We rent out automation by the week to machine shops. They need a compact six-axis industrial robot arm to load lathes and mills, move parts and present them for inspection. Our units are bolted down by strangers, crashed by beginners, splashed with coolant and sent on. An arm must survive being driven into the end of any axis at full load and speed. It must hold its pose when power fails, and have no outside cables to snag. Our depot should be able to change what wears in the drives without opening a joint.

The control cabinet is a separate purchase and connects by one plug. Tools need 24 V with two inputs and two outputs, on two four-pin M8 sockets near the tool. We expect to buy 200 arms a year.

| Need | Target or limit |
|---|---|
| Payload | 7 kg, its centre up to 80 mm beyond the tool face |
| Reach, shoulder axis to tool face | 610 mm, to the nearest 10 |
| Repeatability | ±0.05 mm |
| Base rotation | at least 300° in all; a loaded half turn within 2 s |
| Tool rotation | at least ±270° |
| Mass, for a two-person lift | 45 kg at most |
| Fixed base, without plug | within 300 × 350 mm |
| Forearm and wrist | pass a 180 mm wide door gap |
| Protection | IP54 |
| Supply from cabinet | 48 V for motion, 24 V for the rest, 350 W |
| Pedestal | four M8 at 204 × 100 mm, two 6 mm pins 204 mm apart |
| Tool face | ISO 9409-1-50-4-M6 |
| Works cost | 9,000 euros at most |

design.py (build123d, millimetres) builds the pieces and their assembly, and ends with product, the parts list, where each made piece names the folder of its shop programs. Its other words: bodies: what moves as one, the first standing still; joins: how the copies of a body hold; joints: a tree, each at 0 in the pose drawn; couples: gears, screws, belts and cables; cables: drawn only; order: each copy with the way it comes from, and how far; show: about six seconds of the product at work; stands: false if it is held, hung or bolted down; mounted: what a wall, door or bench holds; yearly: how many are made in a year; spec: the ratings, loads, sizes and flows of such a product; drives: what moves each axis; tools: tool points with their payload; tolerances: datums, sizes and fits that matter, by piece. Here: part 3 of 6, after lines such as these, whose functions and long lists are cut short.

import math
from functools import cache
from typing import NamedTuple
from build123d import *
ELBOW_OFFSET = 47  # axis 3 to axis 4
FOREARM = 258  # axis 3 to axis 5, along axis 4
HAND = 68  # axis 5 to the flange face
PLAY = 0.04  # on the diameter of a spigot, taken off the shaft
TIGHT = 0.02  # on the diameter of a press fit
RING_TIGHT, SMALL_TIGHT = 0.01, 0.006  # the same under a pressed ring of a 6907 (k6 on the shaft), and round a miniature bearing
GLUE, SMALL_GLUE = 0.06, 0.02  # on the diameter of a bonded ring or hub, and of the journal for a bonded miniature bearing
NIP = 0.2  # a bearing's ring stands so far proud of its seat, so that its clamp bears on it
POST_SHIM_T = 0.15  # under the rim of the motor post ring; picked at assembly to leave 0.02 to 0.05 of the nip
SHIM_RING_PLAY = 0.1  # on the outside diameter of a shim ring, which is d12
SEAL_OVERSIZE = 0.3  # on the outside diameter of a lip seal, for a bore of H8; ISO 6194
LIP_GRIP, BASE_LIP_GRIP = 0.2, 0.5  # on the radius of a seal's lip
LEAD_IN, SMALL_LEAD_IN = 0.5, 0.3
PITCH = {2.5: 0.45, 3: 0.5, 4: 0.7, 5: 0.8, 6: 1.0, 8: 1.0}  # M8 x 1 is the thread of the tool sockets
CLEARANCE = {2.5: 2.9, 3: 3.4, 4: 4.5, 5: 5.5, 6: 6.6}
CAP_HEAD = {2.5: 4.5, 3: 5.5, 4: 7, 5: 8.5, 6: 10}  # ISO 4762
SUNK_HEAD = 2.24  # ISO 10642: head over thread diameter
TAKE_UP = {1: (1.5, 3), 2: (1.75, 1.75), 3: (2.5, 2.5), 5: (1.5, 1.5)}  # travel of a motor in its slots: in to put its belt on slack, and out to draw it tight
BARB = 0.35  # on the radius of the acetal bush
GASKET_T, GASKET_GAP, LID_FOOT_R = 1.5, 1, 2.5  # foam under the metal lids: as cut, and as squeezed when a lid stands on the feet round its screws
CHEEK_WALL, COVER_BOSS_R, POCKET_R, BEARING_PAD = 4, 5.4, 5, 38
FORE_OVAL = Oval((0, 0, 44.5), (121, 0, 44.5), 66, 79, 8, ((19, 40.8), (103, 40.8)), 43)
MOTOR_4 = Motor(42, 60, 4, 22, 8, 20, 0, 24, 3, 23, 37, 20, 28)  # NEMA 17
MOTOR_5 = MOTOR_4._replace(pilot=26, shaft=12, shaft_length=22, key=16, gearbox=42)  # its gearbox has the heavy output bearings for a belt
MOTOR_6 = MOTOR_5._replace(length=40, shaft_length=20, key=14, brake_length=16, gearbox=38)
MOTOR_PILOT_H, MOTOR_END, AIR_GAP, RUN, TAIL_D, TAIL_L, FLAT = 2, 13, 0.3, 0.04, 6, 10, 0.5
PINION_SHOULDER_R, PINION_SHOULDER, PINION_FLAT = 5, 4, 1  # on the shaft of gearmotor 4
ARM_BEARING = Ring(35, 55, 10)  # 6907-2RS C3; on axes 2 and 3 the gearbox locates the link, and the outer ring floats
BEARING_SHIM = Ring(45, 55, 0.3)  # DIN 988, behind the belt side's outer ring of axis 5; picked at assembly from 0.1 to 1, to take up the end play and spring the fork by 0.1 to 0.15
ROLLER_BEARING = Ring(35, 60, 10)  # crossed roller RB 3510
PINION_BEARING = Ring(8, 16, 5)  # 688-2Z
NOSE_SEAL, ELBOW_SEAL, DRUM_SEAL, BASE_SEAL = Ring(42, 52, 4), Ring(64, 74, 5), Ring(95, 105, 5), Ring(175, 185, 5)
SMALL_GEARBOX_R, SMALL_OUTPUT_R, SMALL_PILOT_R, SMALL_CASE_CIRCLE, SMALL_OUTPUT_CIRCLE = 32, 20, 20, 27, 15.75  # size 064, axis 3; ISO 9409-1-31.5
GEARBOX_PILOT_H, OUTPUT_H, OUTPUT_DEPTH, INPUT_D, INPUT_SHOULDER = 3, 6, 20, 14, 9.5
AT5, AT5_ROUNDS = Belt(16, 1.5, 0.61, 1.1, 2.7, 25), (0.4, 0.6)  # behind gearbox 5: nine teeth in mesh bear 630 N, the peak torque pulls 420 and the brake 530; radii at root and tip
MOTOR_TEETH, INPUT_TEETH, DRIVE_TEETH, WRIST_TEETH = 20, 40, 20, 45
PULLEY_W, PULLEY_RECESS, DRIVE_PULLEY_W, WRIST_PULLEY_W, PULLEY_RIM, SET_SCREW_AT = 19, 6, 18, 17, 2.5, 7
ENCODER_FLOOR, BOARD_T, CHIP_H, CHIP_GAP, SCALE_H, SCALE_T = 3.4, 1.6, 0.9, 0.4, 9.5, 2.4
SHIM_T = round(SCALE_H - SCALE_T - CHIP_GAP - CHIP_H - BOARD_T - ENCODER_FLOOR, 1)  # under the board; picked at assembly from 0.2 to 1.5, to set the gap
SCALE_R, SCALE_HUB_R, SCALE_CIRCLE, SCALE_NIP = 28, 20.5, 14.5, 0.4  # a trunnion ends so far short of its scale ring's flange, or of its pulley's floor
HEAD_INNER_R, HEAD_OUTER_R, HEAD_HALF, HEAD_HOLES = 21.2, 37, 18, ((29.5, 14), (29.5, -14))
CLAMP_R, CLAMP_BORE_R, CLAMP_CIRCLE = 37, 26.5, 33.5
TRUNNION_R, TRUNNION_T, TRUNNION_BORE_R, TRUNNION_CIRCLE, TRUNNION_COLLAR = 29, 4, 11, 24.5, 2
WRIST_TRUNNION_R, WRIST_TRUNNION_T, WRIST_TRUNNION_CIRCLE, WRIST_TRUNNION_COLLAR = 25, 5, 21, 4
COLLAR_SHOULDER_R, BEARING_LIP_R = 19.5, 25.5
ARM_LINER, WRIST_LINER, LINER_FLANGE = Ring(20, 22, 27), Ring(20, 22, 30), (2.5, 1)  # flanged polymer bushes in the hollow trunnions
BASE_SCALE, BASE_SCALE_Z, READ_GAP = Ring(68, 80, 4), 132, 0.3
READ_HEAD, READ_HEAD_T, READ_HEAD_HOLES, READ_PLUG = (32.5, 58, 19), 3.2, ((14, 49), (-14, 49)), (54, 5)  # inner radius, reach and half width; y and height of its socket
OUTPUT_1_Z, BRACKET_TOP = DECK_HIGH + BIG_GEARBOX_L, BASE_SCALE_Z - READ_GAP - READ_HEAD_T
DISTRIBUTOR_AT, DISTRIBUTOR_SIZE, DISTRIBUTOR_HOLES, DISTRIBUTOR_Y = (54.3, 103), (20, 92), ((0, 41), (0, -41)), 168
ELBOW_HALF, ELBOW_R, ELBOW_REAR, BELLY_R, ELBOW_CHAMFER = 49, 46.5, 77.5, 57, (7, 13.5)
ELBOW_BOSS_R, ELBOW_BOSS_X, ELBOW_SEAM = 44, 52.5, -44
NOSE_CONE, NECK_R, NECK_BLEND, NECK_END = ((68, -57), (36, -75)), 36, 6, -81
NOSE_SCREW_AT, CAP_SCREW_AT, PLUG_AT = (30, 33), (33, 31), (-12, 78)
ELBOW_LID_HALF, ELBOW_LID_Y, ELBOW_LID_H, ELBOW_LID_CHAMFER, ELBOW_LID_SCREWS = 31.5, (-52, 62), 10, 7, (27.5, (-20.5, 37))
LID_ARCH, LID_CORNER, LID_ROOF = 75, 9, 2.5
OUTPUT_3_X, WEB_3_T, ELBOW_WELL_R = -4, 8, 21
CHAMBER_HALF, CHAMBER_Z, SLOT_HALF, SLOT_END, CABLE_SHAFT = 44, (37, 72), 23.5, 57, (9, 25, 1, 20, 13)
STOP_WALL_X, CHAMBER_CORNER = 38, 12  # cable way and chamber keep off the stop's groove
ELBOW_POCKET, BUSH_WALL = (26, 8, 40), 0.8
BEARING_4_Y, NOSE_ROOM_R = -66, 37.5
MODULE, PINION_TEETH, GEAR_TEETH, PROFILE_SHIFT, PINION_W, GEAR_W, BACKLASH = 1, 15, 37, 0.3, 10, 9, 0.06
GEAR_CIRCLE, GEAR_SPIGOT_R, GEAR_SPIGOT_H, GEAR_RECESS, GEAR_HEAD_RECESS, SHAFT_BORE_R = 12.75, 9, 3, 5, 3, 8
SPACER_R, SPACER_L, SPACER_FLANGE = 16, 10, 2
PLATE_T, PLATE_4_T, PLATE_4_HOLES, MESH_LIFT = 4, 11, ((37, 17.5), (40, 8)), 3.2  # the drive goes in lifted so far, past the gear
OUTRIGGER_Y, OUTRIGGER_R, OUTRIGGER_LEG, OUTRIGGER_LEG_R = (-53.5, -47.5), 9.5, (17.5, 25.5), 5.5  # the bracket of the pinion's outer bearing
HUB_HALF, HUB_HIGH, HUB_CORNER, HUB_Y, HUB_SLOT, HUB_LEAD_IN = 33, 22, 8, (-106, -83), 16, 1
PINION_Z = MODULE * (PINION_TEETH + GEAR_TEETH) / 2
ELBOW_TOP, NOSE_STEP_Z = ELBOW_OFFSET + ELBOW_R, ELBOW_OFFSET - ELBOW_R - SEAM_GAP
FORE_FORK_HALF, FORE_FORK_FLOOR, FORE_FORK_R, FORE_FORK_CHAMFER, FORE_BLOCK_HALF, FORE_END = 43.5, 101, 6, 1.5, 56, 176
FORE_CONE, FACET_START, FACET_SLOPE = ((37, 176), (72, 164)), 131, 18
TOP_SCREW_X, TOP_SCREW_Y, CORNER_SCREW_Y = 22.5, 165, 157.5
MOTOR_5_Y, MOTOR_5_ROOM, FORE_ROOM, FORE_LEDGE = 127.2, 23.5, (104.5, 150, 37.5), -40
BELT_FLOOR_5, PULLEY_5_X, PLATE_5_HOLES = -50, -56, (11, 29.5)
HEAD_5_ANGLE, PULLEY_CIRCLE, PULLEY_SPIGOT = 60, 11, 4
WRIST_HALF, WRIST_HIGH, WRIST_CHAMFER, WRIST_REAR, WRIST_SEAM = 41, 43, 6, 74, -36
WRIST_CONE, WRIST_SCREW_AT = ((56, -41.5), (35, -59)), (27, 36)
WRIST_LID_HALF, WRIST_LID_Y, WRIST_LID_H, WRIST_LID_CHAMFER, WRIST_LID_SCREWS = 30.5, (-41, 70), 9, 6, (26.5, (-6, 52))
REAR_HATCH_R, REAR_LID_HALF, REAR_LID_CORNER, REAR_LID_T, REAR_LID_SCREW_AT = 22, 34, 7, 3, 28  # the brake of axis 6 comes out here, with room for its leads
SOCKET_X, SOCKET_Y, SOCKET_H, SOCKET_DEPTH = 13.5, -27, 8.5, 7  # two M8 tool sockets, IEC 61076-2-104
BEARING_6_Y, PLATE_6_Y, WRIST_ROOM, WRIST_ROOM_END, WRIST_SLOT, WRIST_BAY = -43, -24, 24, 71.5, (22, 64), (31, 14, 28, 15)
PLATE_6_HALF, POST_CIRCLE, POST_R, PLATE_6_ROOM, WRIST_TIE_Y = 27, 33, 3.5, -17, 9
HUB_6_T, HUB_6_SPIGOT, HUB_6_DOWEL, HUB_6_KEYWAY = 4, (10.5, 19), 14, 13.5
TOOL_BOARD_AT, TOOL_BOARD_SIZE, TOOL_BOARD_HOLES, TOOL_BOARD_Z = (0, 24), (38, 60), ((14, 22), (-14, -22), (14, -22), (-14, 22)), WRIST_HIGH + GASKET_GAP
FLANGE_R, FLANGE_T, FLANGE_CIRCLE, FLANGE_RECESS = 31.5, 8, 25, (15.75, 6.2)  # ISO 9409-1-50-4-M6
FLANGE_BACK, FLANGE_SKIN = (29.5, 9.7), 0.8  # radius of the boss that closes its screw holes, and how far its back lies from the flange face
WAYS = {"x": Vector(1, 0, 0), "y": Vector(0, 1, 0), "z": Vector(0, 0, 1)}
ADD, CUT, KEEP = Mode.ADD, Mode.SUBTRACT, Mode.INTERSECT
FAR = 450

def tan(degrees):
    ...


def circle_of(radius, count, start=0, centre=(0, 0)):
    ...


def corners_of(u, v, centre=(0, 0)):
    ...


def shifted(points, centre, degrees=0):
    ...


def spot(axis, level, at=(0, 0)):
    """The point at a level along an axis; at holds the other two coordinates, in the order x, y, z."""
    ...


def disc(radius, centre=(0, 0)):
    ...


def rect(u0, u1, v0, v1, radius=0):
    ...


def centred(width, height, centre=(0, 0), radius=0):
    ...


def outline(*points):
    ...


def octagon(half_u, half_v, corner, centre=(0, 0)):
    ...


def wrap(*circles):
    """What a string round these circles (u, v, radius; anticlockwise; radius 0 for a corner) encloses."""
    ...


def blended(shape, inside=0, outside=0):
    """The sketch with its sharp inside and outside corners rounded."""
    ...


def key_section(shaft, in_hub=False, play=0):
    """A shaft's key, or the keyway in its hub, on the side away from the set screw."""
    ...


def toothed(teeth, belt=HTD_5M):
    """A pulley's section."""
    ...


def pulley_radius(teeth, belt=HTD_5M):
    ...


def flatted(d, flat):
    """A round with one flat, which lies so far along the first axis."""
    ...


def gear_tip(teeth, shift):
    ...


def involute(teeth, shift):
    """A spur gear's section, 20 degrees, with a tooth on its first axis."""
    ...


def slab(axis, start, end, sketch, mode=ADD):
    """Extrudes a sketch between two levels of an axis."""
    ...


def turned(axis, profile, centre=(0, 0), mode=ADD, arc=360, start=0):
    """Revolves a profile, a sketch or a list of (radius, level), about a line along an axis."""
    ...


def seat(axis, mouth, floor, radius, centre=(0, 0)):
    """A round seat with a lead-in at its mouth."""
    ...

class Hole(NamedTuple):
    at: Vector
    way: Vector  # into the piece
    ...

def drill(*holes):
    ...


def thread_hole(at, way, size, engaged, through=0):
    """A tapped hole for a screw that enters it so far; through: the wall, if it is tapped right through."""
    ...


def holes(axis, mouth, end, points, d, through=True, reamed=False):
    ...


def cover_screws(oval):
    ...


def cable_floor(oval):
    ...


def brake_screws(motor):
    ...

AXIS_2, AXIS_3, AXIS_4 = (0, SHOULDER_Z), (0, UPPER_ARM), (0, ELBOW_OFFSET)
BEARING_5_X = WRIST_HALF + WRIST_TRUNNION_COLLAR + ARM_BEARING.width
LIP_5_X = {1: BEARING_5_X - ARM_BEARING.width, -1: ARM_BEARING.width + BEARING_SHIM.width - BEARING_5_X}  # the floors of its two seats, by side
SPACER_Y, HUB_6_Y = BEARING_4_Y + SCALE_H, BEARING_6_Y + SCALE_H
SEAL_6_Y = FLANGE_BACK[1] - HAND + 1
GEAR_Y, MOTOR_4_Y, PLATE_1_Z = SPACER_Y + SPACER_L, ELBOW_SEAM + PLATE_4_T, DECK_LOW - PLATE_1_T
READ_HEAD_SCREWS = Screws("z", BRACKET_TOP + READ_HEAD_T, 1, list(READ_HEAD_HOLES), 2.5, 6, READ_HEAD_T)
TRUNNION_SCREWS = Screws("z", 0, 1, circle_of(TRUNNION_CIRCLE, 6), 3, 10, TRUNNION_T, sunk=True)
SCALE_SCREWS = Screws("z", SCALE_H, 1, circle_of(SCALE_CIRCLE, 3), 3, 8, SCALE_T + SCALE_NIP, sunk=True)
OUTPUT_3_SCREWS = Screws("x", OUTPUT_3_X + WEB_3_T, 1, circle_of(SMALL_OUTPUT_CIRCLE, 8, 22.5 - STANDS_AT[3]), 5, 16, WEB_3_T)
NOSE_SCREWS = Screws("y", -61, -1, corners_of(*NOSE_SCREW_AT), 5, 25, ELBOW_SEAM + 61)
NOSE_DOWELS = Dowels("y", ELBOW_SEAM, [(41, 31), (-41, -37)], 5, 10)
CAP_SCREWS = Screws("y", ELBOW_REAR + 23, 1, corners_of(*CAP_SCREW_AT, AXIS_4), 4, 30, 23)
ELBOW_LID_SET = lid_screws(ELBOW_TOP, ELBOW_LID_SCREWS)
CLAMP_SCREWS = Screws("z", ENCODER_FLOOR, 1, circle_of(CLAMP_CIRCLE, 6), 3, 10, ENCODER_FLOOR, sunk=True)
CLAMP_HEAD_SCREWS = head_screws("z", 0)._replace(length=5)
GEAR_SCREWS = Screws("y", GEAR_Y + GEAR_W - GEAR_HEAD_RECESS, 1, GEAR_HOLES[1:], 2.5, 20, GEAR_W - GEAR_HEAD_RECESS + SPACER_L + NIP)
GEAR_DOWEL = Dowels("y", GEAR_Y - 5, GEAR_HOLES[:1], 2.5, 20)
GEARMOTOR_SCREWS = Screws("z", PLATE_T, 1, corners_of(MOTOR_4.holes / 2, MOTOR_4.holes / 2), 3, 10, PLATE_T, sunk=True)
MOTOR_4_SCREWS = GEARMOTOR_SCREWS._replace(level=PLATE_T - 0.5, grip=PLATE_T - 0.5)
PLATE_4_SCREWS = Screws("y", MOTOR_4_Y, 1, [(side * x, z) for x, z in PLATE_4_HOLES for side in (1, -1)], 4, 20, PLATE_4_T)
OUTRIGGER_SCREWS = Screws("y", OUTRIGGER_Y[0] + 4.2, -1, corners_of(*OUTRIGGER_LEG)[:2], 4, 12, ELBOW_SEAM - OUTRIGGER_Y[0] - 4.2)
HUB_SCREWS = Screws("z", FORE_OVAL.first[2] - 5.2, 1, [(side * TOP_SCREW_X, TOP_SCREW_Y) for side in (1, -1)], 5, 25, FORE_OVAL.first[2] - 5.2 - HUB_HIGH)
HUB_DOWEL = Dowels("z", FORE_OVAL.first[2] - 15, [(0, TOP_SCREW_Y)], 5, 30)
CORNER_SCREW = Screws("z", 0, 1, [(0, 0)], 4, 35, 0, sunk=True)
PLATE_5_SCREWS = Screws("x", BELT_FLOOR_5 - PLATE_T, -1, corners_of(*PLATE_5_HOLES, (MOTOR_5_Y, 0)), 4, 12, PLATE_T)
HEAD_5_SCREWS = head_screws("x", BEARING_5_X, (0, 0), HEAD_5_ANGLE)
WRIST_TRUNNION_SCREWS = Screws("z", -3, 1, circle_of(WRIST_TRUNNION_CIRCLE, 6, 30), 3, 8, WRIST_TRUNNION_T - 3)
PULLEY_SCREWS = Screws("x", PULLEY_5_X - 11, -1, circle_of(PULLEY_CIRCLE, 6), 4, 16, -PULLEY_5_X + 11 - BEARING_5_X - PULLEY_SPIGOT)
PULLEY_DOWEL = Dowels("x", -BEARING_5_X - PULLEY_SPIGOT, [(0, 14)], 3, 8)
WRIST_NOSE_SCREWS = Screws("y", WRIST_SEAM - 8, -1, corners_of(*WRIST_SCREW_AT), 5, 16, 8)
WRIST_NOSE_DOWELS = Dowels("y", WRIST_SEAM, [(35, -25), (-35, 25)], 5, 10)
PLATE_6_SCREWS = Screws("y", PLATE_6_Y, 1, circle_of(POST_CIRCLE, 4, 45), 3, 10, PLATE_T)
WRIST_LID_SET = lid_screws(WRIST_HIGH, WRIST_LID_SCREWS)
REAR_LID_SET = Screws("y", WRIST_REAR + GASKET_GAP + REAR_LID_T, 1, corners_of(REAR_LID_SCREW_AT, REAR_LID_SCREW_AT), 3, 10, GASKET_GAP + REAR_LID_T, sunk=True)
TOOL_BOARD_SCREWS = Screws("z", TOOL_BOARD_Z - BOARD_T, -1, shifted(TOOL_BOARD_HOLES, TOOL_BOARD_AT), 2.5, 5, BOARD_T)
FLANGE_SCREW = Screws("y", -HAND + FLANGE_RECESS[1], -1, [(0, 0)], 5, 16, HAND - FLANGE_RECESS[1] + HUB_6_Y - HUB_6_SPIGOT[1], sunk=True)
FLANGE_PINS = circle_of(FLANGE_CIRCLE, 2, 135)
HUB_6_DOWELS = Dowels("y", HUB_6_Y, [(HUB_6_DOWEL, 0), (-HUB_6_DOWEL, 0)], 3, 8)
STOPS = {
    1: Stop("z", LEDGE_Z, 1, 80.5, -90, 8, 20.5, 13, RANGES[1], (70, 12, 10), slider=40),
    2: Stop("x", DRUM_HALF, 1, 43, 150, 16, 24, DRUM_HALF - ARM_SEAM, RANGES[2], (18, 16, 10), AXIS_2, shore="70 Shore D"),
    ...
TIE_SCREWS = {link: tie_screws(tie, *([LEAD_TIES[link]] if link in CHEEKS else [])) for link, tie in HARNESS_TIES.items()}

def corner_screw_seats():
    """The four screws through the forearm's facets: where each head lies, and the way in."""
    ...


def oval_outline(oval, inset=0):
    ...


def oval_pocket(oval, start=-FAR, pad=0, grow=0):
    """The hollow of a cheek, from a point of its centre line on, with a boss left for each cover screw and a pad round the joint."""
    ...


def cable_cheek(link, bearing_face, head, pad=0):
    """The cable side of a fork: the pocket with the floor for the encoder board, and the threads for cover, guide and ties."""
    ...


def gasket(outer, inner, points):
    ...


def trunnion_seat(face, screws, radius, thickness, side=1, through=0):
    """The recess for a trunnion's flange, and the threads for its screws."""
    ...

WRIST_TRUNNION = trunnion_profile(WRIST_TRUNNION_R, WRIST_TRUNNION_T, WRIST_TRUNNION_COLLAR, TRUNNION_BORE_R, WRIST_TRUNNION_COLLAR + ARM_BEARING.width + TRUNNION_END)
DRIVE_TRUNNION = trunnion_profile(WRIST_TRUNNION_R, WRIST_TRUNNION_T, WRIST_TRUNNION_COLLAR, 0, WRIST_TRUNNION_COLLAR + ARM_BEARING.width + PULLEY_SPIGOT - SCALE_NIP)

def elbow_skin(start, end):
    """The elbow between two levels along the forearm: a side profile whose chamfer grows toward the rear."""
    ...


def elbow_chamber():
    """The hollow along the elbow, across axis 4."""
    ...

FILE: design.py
def make_elbow_housing():
    face = OUTPUT_3_X - OUTPUT_H + 2
    near, far, low, step, end = CABLE_SHAFT
    with BuildPart() as housing:
        elbow_skin(-BELLY_R, ELBOW_REAR)
        slab("y", -FAR, ELBOW_SEAM, rect(-FAR, FAR, NOSE_STEP_Z, FAR), CUT)  # the step that the nose sits in
        slab("x", -ELBOW_BOSS_X, ELBOW_BOSS_X, disc(ELBOW_BOSS_R))
        slab("y", ELBOW_SEAM, ELBOW_REAR, elbow_chamber(), CUT)
        slab("y", ELBOW_SEAM, GEAR_Y + GEAR_W + 2, disc(gear_tip(GEAR_TEETH, 0) + 2, AXIS_4), CUT)  # room for the axis 4 gear
        slab("y", ELBOW_POCKET[2], ELBOW_REAR, rect(-ELBOW_POCKET[0], ELBOW_POCKET[0], ELBOW_POCKET[1], CHAMBER_Z[1], 10), CUT)
        slab("z", CHAMBER_Z[1], ELBOW_TOP, rect(-SLOT_HALF, SLOT_HALF, -FAR, SLOT_END, 6.5), CUT)
        slab("y", SLOT_END - 7, ELBOW_REAR, disc(MOTOR_4.brake / 2 + 0.6, (0, ELBOW_OFFSET + PINION_Z)), CUT)  # room for the axis 4 brake
        slab("y", ELBOW_SEAM, end, blended(rect(near, far, low, CHAMBER_Z[1] - 10) + rect(near, STOP_WALL_X, step, CHAMBER_Z[1] - 10), outside=6.5), CUT)  # cable way to axis 3
        slab("x", -ELBOW_BOSS_X, face, disc(SMALL_GEARBOX_R + 1), CUT)  # the axis 3 gearbox lies in the belly
        seat("x", -ELBOW_BOSS_X, -ELBOW_BOSS_X + ELBOW_SEAL.width + LEAD_IN, ELBOW_SEAL.outside / 2)
        seat("x", face, OUTPUT_3_X, SMALL_OUTPUT_R)
        slab("x", OUTPUT_3_X + WEB_3_T, ELBOW_BOSS_X, disc(ELBOW_WELL_R), CUT)
        trunnion_seat(ELBOW_BOSS_X, TRUNNION_SCREWS, TRUNNION_R, TRUNNION_T)
        STOPS[3].groove()
        OUTPUT_3_SCREWS.clear()
        NOSE_SCREWS._replace(points=shifted(NOSE_SCREWS.points, AXIS_4)).tap()
        NOSE_DOWELS._replace(points=shifted(NOSE_DOWELS.points, AXIS_4)).ream(1, tight=True)
        CAP_SCREWS.tap()
        ELBOW_LID_SET.tap()
        TIE_SCREWS["Elbow"].tap()
        drill(thread_hole(spot("x", -ELBOW_HALF, PLUG_AT), WAYS["x"], 6, 0, ELBOW_HALF - SLOT_HALF))  # plugged port for the leak test
    return housing.part

def make_elbow_cap():
    with BuildPart() as cap:
        elbow_skin(ELBOW_REAR, FAR)
        slab("y", ELBOW_REAR, ELBOW_REAR + 24, blended(centred(2 * CHAMBER_HALF - 6, 42, AXIS_4) + centred(2 * SLOT_HALF, 68, AXIS_4), outside=6.5), CUT)
        slab("y", ELBOW_REAR, ELBOW_REAR + 35, centred(66, 36, AXIS_4, 6.5), CUT)
        CAP_SCREWS.clear(recess=16)
    return cap.part


def roller_bearing_seat(front, bearing_face, rear, degrees):
    """Seal, crossed roller bearing and room for the encoder, in the noses of elbow and wrist."""
    floor = bearing_face - NIP
    seat("y", front, bearing_face, NOSE_SEAL.outside / 2)
    seat("y", floor, bearing_face - ROLLER_BEARING.width, ROLLER_BEARING.outside / 2)
    slab("y", floor, rear, disc(NOSE_ROOM_R), CUT)
    CLAMP_SCREWS._replace(axis="y", level=bearing_face + CLAMP_SCREWS.level, points=shifted(CLAMP_SCREWS.points, (0, 0), degrees), grip=CLAMP_SCREWS.grip + NIP).tap()


def make_elbow_nose():
    small, room = ELBOW_CHAMFER[0], OUTRIGGER_LEG[0] + OUTRIGGER_LEG_R + 0.7
    section = outline((-ELBOW_HALF, -ELBOW_R), (ELBOW_HALF, -ELBOW_R), (ELBOW_HALF, ELBOW_R - small), (ELBOW_HALF - small, ELBOW_R), (small - ELBOW_HALF, ELBOW_R), (-ELBOW_HALF, ELBOW_R - small))
    with BuildPart() as nose:
        slab("y", NECK_END, ELBOW_SEAM, section)
        turned("y", blended(outline((0, ELBOW_SEAM), (NOSE_CONE[0][0], ELBOW_SEAM), *NOSE_CONE, (NECK_R, NECK_END), (0, NECK_END)), inside=NECK_BLEND), mode=KEEP)
        roller_bearing_seat(NECK_END, BEARING_4_Y, ELBOW_SEAM, 0)
        slab("y", OUTRIGGER_Y[0] - 1, ELBOW_SEAM, rect(-room, room, 0, PINION_Z + OUTRIGGER_R + MESH_LIFT + 0.8, 8), CUT)  # room for the pinion's bracket
        STOPS[4]._replace(face=FORE_END - FOREARM).groove()
        NOSE_SCREWS.clear(recess=13)
        NOSE_DOWELS.ream(-1)
        PLATE_4_SCREWS.tap()
    return nose.part


def lid_outline(half, ends, inset=0):
    """Straight sides and arched ends."""
    front, rear = (disc(LID_ARCH - inset, (0, end + way * LID_ARCH)) & rect(inset - half, half - inset, sum(ends) / 2, -way * FAR) for end, way in zip(ends, (1, -1)))
    return blended(front + rear, outside=LID_CORNER - inset / 4)


def lid(top, half, ends, height, bevel, screws, inset):
    slab("z", top + GASKET_GAP, top + height, lid_outline(half, ends))
    chamfer(edges().group_by(Axis.Z)[-1], bevel)
    for x, y in screws.points:  # notches for the screw heads
        slab("z", screws.level, top + height, wrap((x, y, 3.1), (x * 2, y, 3.1)), CUT)
        slab("z", top, top + GASKET_GAP, disc(LID_FOOT_R, (x, y)))  # the foot that takes the screw's force off the gasket
    screws.clear()
    return lid_outline(half, ends, inset)


def make_elbow_lid():
    with BuildPart() as part:
        room = lid(ELBOW_TOP, ELBOW_LID_HALF, ELBOW_LID_Y, ELBOW_LID_H, ELBOW_LID_CHAMFER, ELBOW_LID_SET, 9)
        slab("z", ELBOW_TOP, ELBOW_TOP + ELBOW_LID_H - LID_ROOF, room, CUT)  # room for the axis 4 motor
        slab("z", ELBOW_TOP, ELBOW_TOP + 2.5, rect(-MOTOR_4.frame / 2, MOTOR_4.frame / 2, 0, SLOT_END, 5), CUT)
    return part.part


def make_elbow_lid_gasket():
    return gasket(lid_outline(ELBOW_LID_HALF, ELBOW_LID_Y), rect(-SLOT_HALF, SLOT_HALF, ELBOW_SEAM, SLOT_END, 6.5), ELBOW_LID_SET.points)


def make_bearing_clamp_ring():
    with BuildPart() as ring:
        slab("z", 0, ENCODER_FLOOR, disc(CLAMP_R) - disc(CLAMP_BORE_R))
        CLAMP_SCREWS.clear()
        CLAMP_HEAD_SCREWS.tap(through=ENCODER_FLOOR)
    return ring.part


def roller_shaft(start, bearing_face):
    """Seal land, bearing seat and encoder seat of the shafts of axes 4 and 6, as (radius, level); it ends short of the scale ring's face."""
    land, shaft, shoulder, end = NOSE_SEAL.bore / 2, ROLLER_BEARING.bore / 2, bearing_face - ROLLER_BEARING.width, bearing_face + SCALE_H - NIP
    return [(land, start), (land, shoulder - LEAD_IN), (land - LEAD_IN, shoulder), (shaft, shoulder), (shaft, end - LEAD_IN), (shaft - LEAD_IN, end)]


def axis_4_shaft_profile():
    blank, spigot, end = math.hypot(HUB_HALF - HUB_CORNER, HUB_HIGH - HUB_CORNER) + HUB_CORNER + 0.5, GEAR_SPIGOT_R - PLAY / 2, GEAR_Y + GEAR_SPIGOT_H
    return [(SHAFT_BORE_R, HUB_Y[0]), (blank, HUB_Y[0]), (blank, HUB_Y[1]), *roller_shaft(HUB_Y[1], BEARING_4_Y), (spigot, SPACER_Y - NIP), (spigot, end - SMALL_LEAD_IN), (spigot - SMALL_LEAD_IN, end), (SHAFT_BORE_R, end)]


def make_axis_4_shaft():
    screws = HUB_SCREWS._replace(points=shifted(HUB_SCREWS.points, (0, -FOREARM)), grip=HUB_SCREWS.grip + PLAY / 2)
    with BuildPart() as shaft:
        turned("y", axis_4_shaft_profile())
        slab("y", *HUB_Y, disc(FAR) - centred(2 * HUB_HALF - PLAY, 2 * HUB_HIGH - PLAY, radius=HUB_CORNER), CUT)
        chamfer(shaft.faces().sort_by(Axis.Y)[0].outer_wire().edges(), HUB_LEAD_IN)
        slab("y", HUB_Y[0], HUB_Y[0] + HUB_SLOT, rect(0, FAR, -SHAFT_BORE_R, SHAFT_BORE_R), CUT)  # the cables leave to the side
        screws.tap()
        screws.mirrored().tap()
        drill(*(thread_hole(at + way * grip - Vector(0, FOREARM, 0), way, CORNER_SCREW.size, CORNER_SCREW.length - grip) for at, way, grip in corner_screw_seats()))
        holes("z", HUB_HIGH, FORE_OVAL.first[2] - HUB_DOWEL.length - 2, [(0, TOP_SCREW_Y - FOREARM)], HUB_DOWEL.d + PLAY, through=False, reamed=True)  # together with the forearm
        GEAR_SCREWS.tap()
        holes("y", SPACER_Y - NIP, GEAR_DOWEL.level - GEAR_DOWEL.length / 2 - 1.5, GEAR_DOWEL.points, GEAR_DOWEL.d - TIGHT, through=False, reamed=True)
    return shaft.part


def gear_spacer_profile():
    flange = SPACER_Y + SPACER_FLANGE
    return [(GEAR_SPIGOT_R + LEAD_IN, SPACER_Y), (SCALE_HUB_R, SPACER_Y), (SCALE_HUB_R, flange), (SPACER_R, flange), (SPACER_R, GEAR_Y), (GEAR_SPIGOT_R, GEAR_Y), (GEAR_SPIGOT_R, SPACER_Y + LEAD_IN)]


def make_gear_spacer():
    with BuildPart() as spacer:  # the gear's screws clamp scale ring and bearing through it
        turned("y", gear_spacer_profile())
        holes("y", GEAR_Y, SPACER_Y, GEAR_SCREWS.points, CLEARANCE[GEAR_SCREWS.size])
        GEAR_DOWEL._replace(level=GEAR_Y).ream(-1, through=SPACER_L)
    return spacer.part


def gear_profile():
    tip, face, floor = gear_tip(GEAR_TEETH, -PROFILE_SHIFT), GEAR_Y + GEAR_W, GEAR_Y + GEAR_RECESS
    return [(GEAR_SPIGOT_R + LEAD_IN, GEAR_Y), (tip, GEAR_Y), (tip, face), (SHAFT_BORE_R + LEAD_IN, face), (SHAFT_BORE_R, face - LEAD_IN), (SHAFT_BORE_R, floor),
            (GEAR_SPIGOT_R - LEAD_IN, floor), (GEAR_SPIGOT_R, floor - LEAD_IN), (GEAR_SPIGOT_R, GEAR_Y + LEAD_IN)]


def make_axis_4_gear():
    with BuildPart() as gear:
        turned("y", gear_profile())
        slab("y", GEAR_Y, GEAR_Y + GEAR_W, disc(FAR) - Rot(0, 0, 90) * involute(GEAR_TEETH, -PROFILE_SHIFT), CUT)
        GEAR_SCREWS.clear(recess=GEAR_HEAD_RECESS, wall=GEAR_W - GEAR_HEAD_RECESS)
        GEAR_DOWEL._replace(level=GEAR_Y).ream(1, through=GEAR_W)
    return gear.part


def cable_bush_profile():
    """A liner with a square ledge, behind a ramp, that snaps out 0.1 past the end of the gear's bore."""
    outer, inner, start, face = SHAFT_BORE_R + 2 * TIGHT, SHAFT_BORE_R - BUSH_WALL, HUB_Y[0] + HUB_SLOT + 1, GEAR_Y + GEAR_W
    catch = GEAR_Y + GEAR_RECESS - 0.1
    return [(inner, start), (outer - 0.3, start), (outer, start + 1), (outer, GEAR_Y + GEAR_SPIGOT_H), (outer + BARB, catch - 0.5), (outer + BARB, catch), (outer, catch),
            (outer, face), (outer + 2, face), (outer + 2, face + 1.5), (inner + 1, face + 1.5), (inner, face)]


def make_cable_bush():
    with BuildPart() as bush:
        turned("y", cable_bush_profile())
    return bush.part


def pinion_bore():
    return flatted(MOTOR_4.shaft - SMALL_GLUE + GLUE, (MOTOR_4.shaft + GLUE) / 2 - PINION_FLAT)


def make_axis_4_pinion():
    with BuildPart() as pinion:  # it slips onto the flat of the shaft, and retaining compound takes out the play
        slab("z", 0, PINION_W, involute(PINION_TEETH, PROFILE_SHIFT))
        slab("z", 0, PINION_W, pinion_bore(), CUT)
    return pinion.part


def gearmotor_seat(motor, axis, face, centre, screws=GEARMOTOR_SCREWS):
    """Pilot and screw holes for a gearmotor whose shaft points back along the axis."""
    seat(axis, face, face - screws.grip, motor.pilot / 2, centre)
    screws._replace(axis=axis, level=face - screws.grip, side=-1, points=shifted(screws.points, centre)).clear()


def make_axis_4_motor_plate():
    web, half, leg = MOTOR_4_Y - MOTOR_4_SCREWS.grip, SLOT_HALF - 0.5, OUTRIGGER_LEG[1] + OUTRIGGER_LEG_R
    wings = rect(0.5 - CHAMBER_HALF, CHAMBER_HALF - 0.5, -FAR, PLATE_4_HOLES[0][1] + 5, 6) & rect(-FAR, FAR, 3, FAR)
    shape = wings + rect(-half, half, 3, ELBOW_R - 1) - rect(-30, 30, 0, 9) - disc(SHAFT_BORE_R + 3.5)
    with BuildPart() as plate:  # it slides in its slots until the teeth have no play, and its screws then hold it
        slab("y", ELBOW_SEAM, MOTOR_4_Y, blended(shape, inside=4.2, outside=1.5))
        slab("y", ELBOW_SEAM, web, disc(half) + rect(-MOTOR_4.holes / 2, MOTOR_4.holes / 2, 0, FAR) + rect(-FAR, FAR, leg + 1.5, FAR), CUT)  # room for the gears
        gearmotor_seat(MOTOR_4, "y", MOTOR_4_Y, (0, PINION_Z), MOTOR_4_SCREWS)
        PLATE_4_SCREWS.slots(90)
        OUTRIGGER_SCREWS.tap(through=PLATE_4_T)
    return plate.part


def make_pinion_bracket():
    (front, rear), centre = OUTRIGGER_Y, (0, PINION_Z)
    right, left = ((*p, OUTRIGGER_LEG_R) for p in OUTRIGGER_SCREWS.points)
    with BuildPart() as bracket:  # its bearing takes two thirds of the tooth force off the gearmotor
        slab("y", front, rear, wrap(right, (*centre, OUTRIGGER_R), left, (*centre, OUTRIGGER_R)))
        for p in OUTRIGGER_SCREWS.points:
            slab("y", rear, ELBOW_SEAM, disc(OUTRIGGER_LEG_R, p))
        slab("y", front, rear, disc(PINION_BEARING.outside / 2 - 1, centre), CUT)
        seat("y", rear, rear - PINION_BEARING.width, (PINION_BEARING.outside - SMALL_TIGHT) / 2, centre)
        OUTRIGGER_SCREWS.clear(recess=OUTRIGGER_SCREWS.level - front)
    return bracket.part


# ================================================================ forearm
def make_forearm():
    high, rear_centre = FORE_OVAL.first[2], FORE_OVAL.second[:2]
    front, back, radius = FORE_ROOM
    with BuildPart() as block:
        slab("y", rear_centre[0], FORE_END, centred(2 * FORE_BLOCK_HALF, 2 * high))
        turned("y", [(0, 0), (FORE_CONE[1][0], 0), *FORE_CONE[::-1], (0, FORE_END)], mode=KEEP)
        for a, b in corners_of(1, 1):  # the four facets
            split(bisect_by=Plane((a * FORE_BLOCK_HALF, FACET_START, b * high), z_dir=(a, tan(FACET_SLOPE), b)), keep=Keep.BOTTOM)
    with BuildPart() as arm:
        slab("x", -FORE_OVAL.face, FORE_OVAL.face, oval_outline(FORE_OVAL))
        add(block.part)
        fork, rim = (rect(-FORE_FORK_HALF - more, FORE_FORK_HALF + more, -FAR, FORE_FORK_FLOOR + more, FORE_FORK_R + more) for more in (0, FORE_FORK_CHAMFER))
        slab("z", -FAR, FAR, fork, CUT)
        for side in (1, -1):
            extrude(Plane.XY.offset(side * high) * rim, amount=-side * FORE_FORK_CHAMFER, taper=45, mode=CUT)
        cable_cheek("Forearm", BEARING_5_X, HEAD_5_SCREWS)
        slab("x", -FORE_OVAL.face, -BEARING_5_X, oval_pocket(FORE_OVAL), CUT)
        slab("x", -BEARING_5_X, BELT_FLOOR_5, oval_pocket(FORE_OVAL, BEARING_PAD), CUT)
        slab("x", -BEARING_5_X, BEARING_5_X, disc(BEARING_LIP_R), CUT)
        for side, mouth in ((1, BEARING_5_X + ENCODER_FLOOR), (-1, BEARING_5_X)):
            seat("x", side * mouth, LIP_5_X[side], (ARM_BEARING.outside - RING_TIGHT) / 2)
        slab("x", FORE_LEDGE, cable_floor(FORE_OVAL), blended(disc(radius, rear_centre) & rect(front, back, -FAR, FAR), outside=10), CUT)  # room for the axis 5 drive
        slab("x", BELT_FLOOR_5, FORE_LEDGE, rect(front, back, -MOTOR_5_ROOM, MOTOR_5_ROOM, 6), CUT)
        slab("x", 0, cable_floor(FORE_OVAL), rect(back - 15, back + 11, -11, 11, 8), CUT)  # cable way from the hub
        slab("y", HUB_Y[0] + FOREARM, FORE_END, centred(2 * HUB_HALF, 2 * HUB_HIGH, radius=HUB_CORNER), CUT)
        mouth = centred(2 * (HUB_HALF + HUB_LEAD_IN), 2 * (HUB_HIGH + HUB_LEAD_IN), radius=HUB_CORNER + HUB_LEAD_IN)
        extrude(Pos(0, FORE_END, 0) * (Plane.XZ * mouth), amount=HUB_LEAD_IN, taper=45, mode=CUT)
        for screws in (HUB_SCREWS, HUB_SCREWS.mirrored()):
            screws.clear(recess=high - HUB_SCREWS.level)
        drill(*(Hole(at - way * 3, way, CLEARANCE[4], grip + 4, True, countersink=SUNK_HEAD * 4 + 6) for at, way, grip in corner_screw_seats()))
        holes("z", high, HUB_HIGH, HUB_DOWEL.points, HUB_DOWEL.d + PLAY, reamed=True)  # together with the hub, once its screws are tight
        STOPS[4].pocket()
        STOPS[5].ream()
        PLATE_5_SCREWS.tap(through=FORE_LEDGE - BELT_FLOOR_5)
        cover_screws(FORE_OVAL).mirrored().tap()
    return arm.part


def make_axis_5_motor_plate():
    with BuildPart() as plate:  # it slides in its slots to tension the belt
        slab("x", BELT_FLOOR_5, BELT_FLOOR_5 - PLATE_T, centred(2 * PLATE_5_HOLES[0] + 13, 2 * PLATE_5_HOLES[1] + 10, (MOTOR_5_Y, 0), 6))
        gearmotor_seat(MOTOR_5, "x", BELT_FLOOR_5, (MOTOR_5_Y, 0))
        PLATE_5_SCREWS.slots(180, TAKE_UP[5])
    return plate.part


# ================================================================ wrist
def make_wrist_trunnion():
    with BuildPart() as trunnion:
        turned("z", WRIST_TRUNNION)
        SCALE_SCREWS._replace(level=WRIST_TRUNNION_COLLAR + ARM_BEARING.width + SCALE_H).tap()
        WRIST_TRUNNION_SCREWS.clear(recess=WRIST_TRUNNION_COLLAR - WRIST_TRUNNION_SCREWS.level)
    return trunnion.part


def make_drive_trunnion():
    end = DRIVE_TRUNNION[-2][1]
    with BuildPart() as trunnion:
        turned("z", DRIVE_TRUNNION)
        WRIST_TRUNNION_SCREWS.clear(recess=WRIST_TRUNNION_COLLAR - WRIST_TRUNNION_SCREWS.level)
        PULLEY_SCREWS._replace(axis="z", level=end + PULLEY_SCREWS.grip, side=1).tap()
        PULLEY_DOWEL._replace(axis="z", level=end, points=[(u, -v) for u, v in PULLEY_DOWEL.points]).ream(-1, tight=True)
    return trunnion.part


def wrist_pulley_profile():
    tip, bore, outer, floor = pulley_radius(WRIST_TEETH, AT5), ARM_BEARING.bore / 2 + PLAY / 2, PULLEY_5_X - WRIST_PULLEY_W, -BEARING_5_X - PULLEY_SPIGOT
    return [(0, floor), (bore, floor), (bore, -BEARING_5_X - LEAD_IN), (bore + LEAD_IN, -BEARING_5_X), (SCALE_HUB_R, -BEARING_5_X), (SCALE_HUB_R, PULLEY_5_X), (tip, PULLEY_5_X), (tip, outer), (tip - 8, outer), (tip - 8, PULLEY_SCREWS.level), (0, PULLEY_SCREWS.level)]


def make_wrist_pulley():
    with BuildPart() as pulley:  # from AT5 pulley bar
        turned("x", wrist_pulley_profile())
        slab("x", PULLEY_5_X, PULLEY_5_X - WRIST_PULLEY_W, disc(FAR) - toothed(WRIST_TEETH, AT5), CUT)
        PULLEY_SCREWS.clear()
        PULLEY_DOWEL.ream(-1, through=PULLEY_SCREWS.grip)
    return pulley.part


def make_wrist_housing():
    bay, low, high, end = WRIST_BAY
    with BuildPart() as housing:
        slab("y", WRIST_SEAM, WRIST_REAR, octagon(WRIST_HALF, WRIST_HIGH, WRIST_CHAMFER))
        chamfer(housing.edges().group_by(Axis.Y)[-1], 2)
        slab("y", WRIST_SEAM, WRIST_ROOM_END, centred(2 * WRIST_ROOM, 2 * WRIST_ROOM, radius=10), CUT)  # room for the axis 6 drive
        slab("y", WRIST_SEAM, PLATE_6_ROOM, centred(2 * PLATE_6_HALF + 3, 2 * PLATE_6_HALF + 3, radius=6), CUT)
        slab("y", WRIST_SEAM, end, rect(0, bay, -low, high, 5.5), CUT)  # cable way from the trunnion
        slab("z", WRIST_ROOM - 10, WRIST_HIGH, rect(-WRIST_SLOT[0], WRIST_SLOT[0], -FAR, WRIST_SLOT[1], 10), CUT)
        slab("x", WRIST_ROOM, WRIST_HALF, disc(TRUNNION_BORE_R + 3), CUT)
        slab("y", WRIST_ROOM_END - 1, WRIST_REAR, disc(REAR_HATCH_R), CUT)  # lets the axis 6 brake out
        for side in (1, -1):
            trunnion_seat(WRIST_HALF, WRIST_TRUNNION_SCREWS, WRIST_TRUNNION_R, WRIST_TRUNNION_T, side)
        STOPS[5].groove()
        WRIST_NOSE_SCREWS.tap()
        WRIST_NOSE_DOWELS.ream(1, tight=True)
        WRIST_LID_SET.tap()
        REAR_LID_SET.tap()
    return housing.part


def make_wrist_nose():
    front = WRIST_CONE[1][1]
    with BuildPart() as nose:
        slab("y", front, WRIST_SEAM, octagon(WRIST_HALF, WRIST_HIGH, WRIST_CHAMFER))
        turned("y", [(0, WRIST_SEAM), (WRIST_CONE[0][0], WRIST_SEAM), *WRIST_CONE, (0, front)], mode=KEEP)
        seat("y", front, SEAL_6_Y, FLANGE_BACK[0] + 1)
        roller_bearing_seat(SEAL_6_Y, BEARING_6_Y, WRIST_SEAM, 90)
        WRIST_NOSE_SCREWS.clear(recess=12)
        WRIST_NOSE_DOWELS.ream(-1)
    return nose.part


def make_motor_post_ring():
    top = PLATE_6_Y - PLATE_T - BEARING_6_Y
    with BuildPart() as ring:  # the clamp ring of axis 6, with four posts for the motor plate
        add(make_bearing_clamp_ring())
        for p in PLATE_6_SCREWS.points:
            slab("z", ENCODER_FLOOR, top, disc(POST_R, p))
        PLATE_6_SCREWS._replace(axis="z", level=top + PLATE_T).tap()
    return ring.part


def make_post_ring_shim():
    with BuildPart() as shim:  # it keeps the post ring flat under its screws, and so the posts upright
        slab("z", 0, POST_SHIM_T, disc(CLAMP_R) - disc(ROLLER_BEARING.outside / 2 + LEAD_IN))
        holes("z", POST_SHIM_T, 0, CLAMP_SCREWS.points, CLEARANCE[CLAMP_SCREWS.size])
    return shim.part


def make_axis_6_motor_plate():
    with BuildPart() as plate:  # the gearmotor's shaft centres it on the posts, so that nothing strains that shaft
        slab("y", PLATE_6_Y - PLATE_T, PLATE_6_Y, centred(2 * PLATE_6_HALF, 2 * PLATE_6_HALF, radius=POST_R))
        gearmotor_seat(MOTOR_6, "y", PLATE_6_Y, (0, 0))
        PLATE_6_SCREWS.clear()
    return plate.part


def make_wrist_lid():
    top = WRIST_HIGH + WRIST_LID_H
    with BuildPart() as part:
        room = lid(WRIST_HIGH, WRIST_LID_HALF, WRIST_LID_Y, WRIST_LID_H, WRIST_LID_CHAMFER, WRIST_LID_SET, 9)
        slab("z", WRIST_HIGH, top - LID_ROOF - 2, blended(room - [wrap((x, y, 3), (x * 2, y, 3)) for x, y in TOOL_BOARD_SCREWS.points], outside=3.2), CUT)
        TOOL_BOARD_SCREWS.tap()
        drill(*(thread_hole(Vector(side * SOCKET_X, SOCKET_Y, top), -WAYS["z"], 8, 0, LID_ROOF + 2) for side in (1, -1)))
    return part.part


def make_wrist_lid_gasket():
    return gasket(lid_outline(WRIST_LID_HALF, WRIST_LID_Y), rect(-WRIST_SLOT[0], WRIST_SLOT[0], WRIST_SEAM + 1, WRIST_SLOT[1], 10), WRIST_LID_SET.points)


def make_wrist_rear_lid():
    inner = WRIST_REAR + GASKET_GAP
    with BuildPart() as part:
        slab("y", inner, inner + REAR_LID_T, centred(2 * REAR_LID_HALF, 2 * REAR_LID_HALF, radius=REAR_LID_CORNER))
        chamfer(part.edges().group_by(Axis.Y)[-1], 1)
        for p in REAR_LID_SET.points:
            slab("y", WRIST_REAR, inner, disc(LID_FOOT_R, p))  # the foot that takes the screw's force off the gasket
        REAR_LID_SET.clear()
    return part.part


def make_wrist_rear_lid_gasket():
    return gasket(centred(2 * REAR_LID_HALF, 2 * REAR_LID_HALF, radius=REAR_LID_CORNER), disc(REAR_HATCH_R), REAR_LID_SET.points)


def tool_flange_profile():
    (recess_r, recess), (boss, back) = FLANGE_RECESS, FLANGE_BACK
    bore, floor, end = HUB_6_SPIGOT[0], HUB_6_Y - HUB_6_SPIGOT[1] - 1, HUB_6_Y - NIP
    return [(0, recess - HAND), (recess_r, recess - HAND), (recess_r, LEAD_IN - HAND), (recess_r + LEAD_IN, -HAND), (FLANGE_R - 1, -HAND), (FLANGE_R, 1 - HAND), (FLANGE_R, FLANGE_T - HAND),
            (boss, FLANGE_T - HAND), (boss, back - HAND), *roller_shaft(back - HAND, BEARING_6_Y), (bore + LEAD_IN, end), (bore, end - LEAD_IN), (bore, floor), (0, floor)]


def make_tool_flange():
    depth = FLANGE_BACK[1] - FLANGE_SKIN
    with BuildPart() as flange:  # ISO 9409-1-50-4-M6; its holes are blind, so that no tool screw reaches the seal or the wrist
        turned("y", tool_flange_profile())
        drill(*(Hole(spot("y", -HAND, p), WAYS["y"], 6 - PITCH[6], depth, thread=6, thread_depth=depth - 1.5 * PITCH[6], flat=True) for p in circle_of(FLANGE_CIRCLE, 4)))
        holes("y", -HAND, FLANGE_T - 0.5 - HAND, FLANGE_PINS, 6, through=False, reamed=True)
        FLANGE_SCREW.clear(wall=FLANGE_SCREW.grip - 1)
        HUB_6_DOWELS._replace(level=HUB_6_Y - NIP).ream(-1, tight=True)
    return flange.part


def drive_hub_profile():
    spigot, tip, bore, face, floor = HUB_6_SPIGOT[0] - PLAY / 2, HUB_6_Y - HUB_6_SPIGOT[1], (MOTOR_6.shaft + GLUE) / 2, HUB_6_Y + HUB_6_T, PLATE_6_Y - MOTOR_6.shaft_length - 1
    return [(0, tip), (spigot - LEAD_IN, tip), (spigot, tip + LEAD_IN), (spigot, HUB_6_Y), (SCALE_HUB_R, HUB_6_Y), (SCALE_HUB_R, face), (bore + LEAD_IN, face), (bore, face - LEAD_IN), (bore, floor), (0, floor)]

def drive_hub_blank():
    with BuildPart() as hub:
        turned("y", drive_hub_profile())
        FLANGE_SCREW.tap(through=PLATE_6_Y - MOTOR_6.shaft_length - 1 - HUB_6_Y + HUB_6_SPIGOT[1])
        HUB_6_DOWELS.ream(1, through=HUB_6_T)
    return hub.part


def make_axis_6_drive_hub():
    with BuildPart() as hub:  # it clamps scale ring and bearing; it is keyed on the shaft, and retaining compound takes out the play
        add(drive_hub_blank())
        slab("y", HUB_6_Y + HUB_6_T - HUB_6_KEYWAY, HUB_6_Y + HUB_6_T, Rot(0, 0, -90) * key_section(MOTOR_6.shaft, in_hub=True, play=GLUE), CUT)
    return hub.part


# ================================================================ circuit boards
def head_outline():
    return blended((disc(HEAD_OUTER_R) & rect(HEAD_INNER_R - 2, FAR, -HEAD_HALF, HEAD_HALF)) - disc(HEAD_INNER_R), outside=1)


def board(shape, points, d, thickness=BOARD_T):
    with BuildPart() as laminate:
        slab("z", 0, thickness, shape)
        holes("z", thickness, 0, points, d)
    return laminate.part


def make_encoder_board():
    return board(head_outline(), HEAD_HOLES, 2.7)


def make_encoder_shim():
    return board(head_outline(), HEAD_HOLES, CLEARANCE[2.5], SHIM_T)


def make_distribution_board():
    return board(centred(*DISTRIBUTOR_SIZE, radius=2), DISTRIBUTOR_HOLES, 3.2)


def make_tool_board():
    return board(centred(*TOOL_BOARD_SIZE, radius=2), TOOL_BOARD_HOLES, 2.7)


# ================================================================ bought parts
KEY = {2.5: 2, 3: 2.5, 4: 3, 5: 4, 6: 5}  # across the flats of a cap screw's socket


def hexagon(across):
    return outline(*circle_of(across / math.sqrt(3), 6))


def tube(bore, outside, start, end):
    return [(bore, start), (outside, start), (outside, end), (bore, end)]


def tapped(mouth, end, points, size):
    """Threads that a bought part comes with."""
    return [Hole(spot("z", mouth, p), WAYS["z"] * math.copysign(1, end - mouth), size, abs(end - mouth), True, size, abs(end - mouth)) for p in points]


@cache
def make_fastener(name):
    """A screw or dowel by its standard name."""
    standard, size = name.split()
    d, length = map(float, size.lstrip("M").split("x"))
    r, tip = d / 2, 0.12 * d
    with BuildPart() as fastener:
        if standard == "ISO2338":
            turned("z", [(0, 0), (r - d / 10, 0), (r, d / 10), (r, length - d / 10), (r - d / 10, length), (0, length)])
        else:
            top, key, head = {
                "ISO4762": (d, KEY[d], [(r, 0), (CAP_HEAD[d] / 2, 0), (CAP_HEAD[d] / 2, 0.9 * d), (CAP_HEAD[d] / 2 - 0.08 * d, d)]),
                "ISO10642": (0, 0.65 * d, [(r, r - SUNK_HEAD * r), (SUNK_HEAD * r, 0)]),
                "ISO7380": (0.55 * d, 0.62 * d, [(r, 0), (0.95 * d, 0), (0.95 * d, 0.08 * d), (0.86 * d, 0.22 * d), (0.66 * d, 0.42 * d), (0.39 * d, 0.55 * d)]),
                "ISO4026": (0, r, [(r, 0)]),
            }[standard]
            turned("z", [(0, -length), (r - tip, -length), (r, tip - length), *head, (0, top)])
            slab("z", top - (0.35 if standard == "ISO7380" else 0.55) * d, top, hexagon(key), CUT)
    return fastener.part


def ring(profile):
    with BuildPart() as part:
        turned("z", profile)
    return part.part


def race(bearing, gap):
    """Where the two rings of a bearing meet, from the bottom up."""
    middle, width = (bearing.bore + bearing.outside) / 4 + gap, bearing.width
    return [(middle - 1, 0), (middle - 1, width / 2 - 2), (middle + 1, width / 2), (middle - 1, width / 2 + 2), (middle - 1, width)]


def make_inner_ring(bearing):
    bore, width = bearing.bore / 2, bearing.width
    return ring([(bore + 0.3, 0), *race(bearing, -RUN / 2), (bore + 0.3, width), (bore, width - 0.3), (bore, 0.3)])


def make_outer_ring(bearing):
    outside, width = bearing.outside / 2, bearing.width
    return ring([(outside - 0.3, 0), *race(bearing, RUN / 2), (outside - 0.3, width), (outside, width - 0.3), (outside, 0.3)])


def make_wrist_bearing_shim():
    return ring(tube(BEARING_SHIM.bore / 2, (BEARING_SHIM.outside - SHIM_RING_PLAY) / 2, 0, BEARING_SHIM.width))


def make_seal(seal, grip=LIP_GRIP):
    shaft, outside, width = seal.bore / 2, (seal.outside + SEAL_OVERSIZE) / 2, seal.width
    return ring([(shaft + 0.5, 0), (outside, 0), (outside, width), (outside - 1.2, width), (outside - 1.2, 1.2), (shaft + 1.8, 1.2), (shaft + 1.4, width), (shaft + 0.4, width), (shaft - grip, 0.7 * width)])


def make_scale_ring():
    bore = (ARM_BEARING.bore + PLAY) / 2
    return ring([(bore, 0), (SCALE_HUB_R, 0), (SCALE_HUB_R, SCALE_H - SCALE_T), (SCALE_R, SCALE_H - SCALE_T), (SCALE_R, SCALE_H), (bore, SCALE_H)])


def make_flanged_scale_ring():
    """The same with a flange across its bore: screwed to a trunnion's end, its hub clamps the bearing's inner ring."""
    with BuildPart() as scale_ring:
        add(make_scale_ring())
        slab("z", SCALE_H - SCALE_T, SCALE_H, disc(SCALE_HUB_R) - disc(TRUNNION_BORE_R + 0.1))
        SCALE_SCREWS.clear(wall=SCALE_T)
    return scale_ring.part


def make_base_scale_ring():
    return ring(tube((BASE_SCALE.bore + GLUE) / 2, BASE_SCALE.outside / 2, 0, BASE_SCALE.width))


def make_read_head():
    inner, reach, half = READ_HEAD
    with BuildPart() as head:
        slab("z", BRACKET_TOP, READ_HEAD_SCREWS.level, rect(-half, half, inner - 4, reach, 2) - disc(inner))
        slab("z", BRACKET_TOP - READ_PLUG[1], BRACKET_TOP, centred(8, 4, (0, READ_PLUG[0])))
        READ_HEAD_SCREWS.clear()
    return head.part


def make_liner(liner):
    """A flanged bush; level 0 is under its flange."""
    bore, outside, (rim, thickness) = liner.bore / 2, liner.outside / 2 + TIGHT, LINER_FLANGE
    end = thickness - liner.width
    return ring([(bore + 0.4, end), (outside - 0.3, end), (outside, end + 1), (outside, 0), (outside + rim, 0), (outside + rim, thickness), (bore + 1, thickness), (bore, 0), (bore, end + 0.4)])


def stator_threads(motor):
    rear, brake = -motor.length - motor.gearbox, brake_screws(motor)
    return tapped(0, -11, corners_of(motor.holes / 2, motor.holes / 2), motor.screw) + tapped(rear, rear + 10, [(u, -v) for u, v in brake.points], brake.size)


def motor_socket(motor):
    """The middle of a motor's socket, and its size: on the rear face of the large motors, on the side of the small ones."""
    rear, half = -motor.length - motor.gearbox, motor.frame / 2
    size = Vector(14, 5, 10) if motor.gearbox else Vector(1, 1, 0) * round(motor.frame / 7.5) + Vector(0, 0, 11)
    corner = half - size.X / 2 - motor.corner / 2
    return (Vector(0, half + size.Y / 2, rear + size.Z / 2 + 3) if motor.gearbox else Vector(corner, corner, rear - size.Z / 2)), size


def journal(motor):
    """The radius of a shaft where it leaves its case."""
    return max(motor.shaft / 2, PINION_SHOULDER_R if motor.gearbox else 0)


def make_stator(motor):
    """A stepper's fixed part, or a gearmotor's case."""
    gearbox, half, bore = motor.gearbox, motor.frame / 2, journal(motor) + RUN
    rear = -motor.length - gearbox
    with BuildPart() as stator:
        slab("z", rear, -gearbox, octagon(half, half, motor.corner))
        slab("z", 0, MOTOR_PILOT_H, disc((motor.pilot - PLAY) / 2))
        centre, size = motor_socket(motor)
        with Locations(centre):
            Box(*size)
        if gearbox:
            slab("z", -gearbox, 0, disc(half))
            slab("z", 4 - gearbox - RUN, RUN - 13, disc(13 + RUN), CUT)
        room = [(motor.rotor / 2 + AIR_GAP, level) for level in (rear + MOTOR_END - RUN, RUN - gearbox - MOTOR_END)]
        turned("z", [(0, rear), (TAIL_D / 2 + RUN, rear), (TAIL_D / 2 + RUN, room[0][1]), *room, (bore, room[1][1]), (bore, MOTOR_PILOT_H), (0, MOTOR_PILOT_H)], mode=CUT)
        drill(*stator_threads(motor))
    return stator.part


def make_rotor(motor):
    rear, end = -motor.length - motor.gearbox, 3.5 - motor.gearbox if motor.gearbox else motor.shaft_length
    with BuildPart() as rotor:
        core = [(motor.rotor / 2, level) for level in (rear + MOTOR_END, -motor.gearbox - MOTOR_END)]
        turned("z", [(0, rear - TAIL_L), (TAIL_D / 2, rear - TAIL_L), (TAIL_D / 2, core[0][1]), *core, (journal(motor), core[1][1]), (journal(motor), end), (0, end)])
        slab("z", rear - TAIL_L, rear - 1, rect(TAIL_D / 2 - FLAT, FAR, -FAR, FAR), CUT)
        if not motor.gearbox:
            slab("z", end - 2 - motor.key, end - 2, key_section(motor.shaft))
    return rotor.part


def make_gearmotor_output(motor):
    """Carrier and shaft: keyed, or flatted beyond a shoulder and ground to a slip fit for the pinion and its bearing."""
    shaft, end, start = (motor.shaft - (0 if motor.key else SMALL_GLUE)) / 2, motor.shaft_length, 4 - motor.gearbox
    shoulder = [] if motor.key else [(journal(motor), PINION_SHOULDER), (shaft, PINION_SHOULDER)]
    with BuildPart() as output:
        turned("z", [(0, start), (13, start), (13, -13), (journal(motor), -13), *shoulder, (shaft, end - LEAD_IN), (shaft - LEAD_IN, end), (0, end)])
        if motor.key:
            slab("z", end - 2 - motor.key, end - 2, key_section(motor.shaft))
        else:
            slab("z", PINION_SHOULDER, end, rect(motor.shaft / 2 - PINION_FLAT, FAR, -FAR, FAR), CUT)
    return output.part


def make_brake(motor):
    radius = motor.brake / 2
    with BuildPart() as brake:
        turned("z", [(radius - 7, 0), (radius, 0), (radius, motor.brake_length), (0, motor.brake_length), (0, TAIL_L + 1), (TAIL_D, TAIL_L + 1), (TAIL_D, TAIL_L - 2 + AIR_GAP), (radius - 7, TAIL_L - 2 + AIR_GAP)])
        brake_screws(motor).clear(recess=3)
    return brake.part
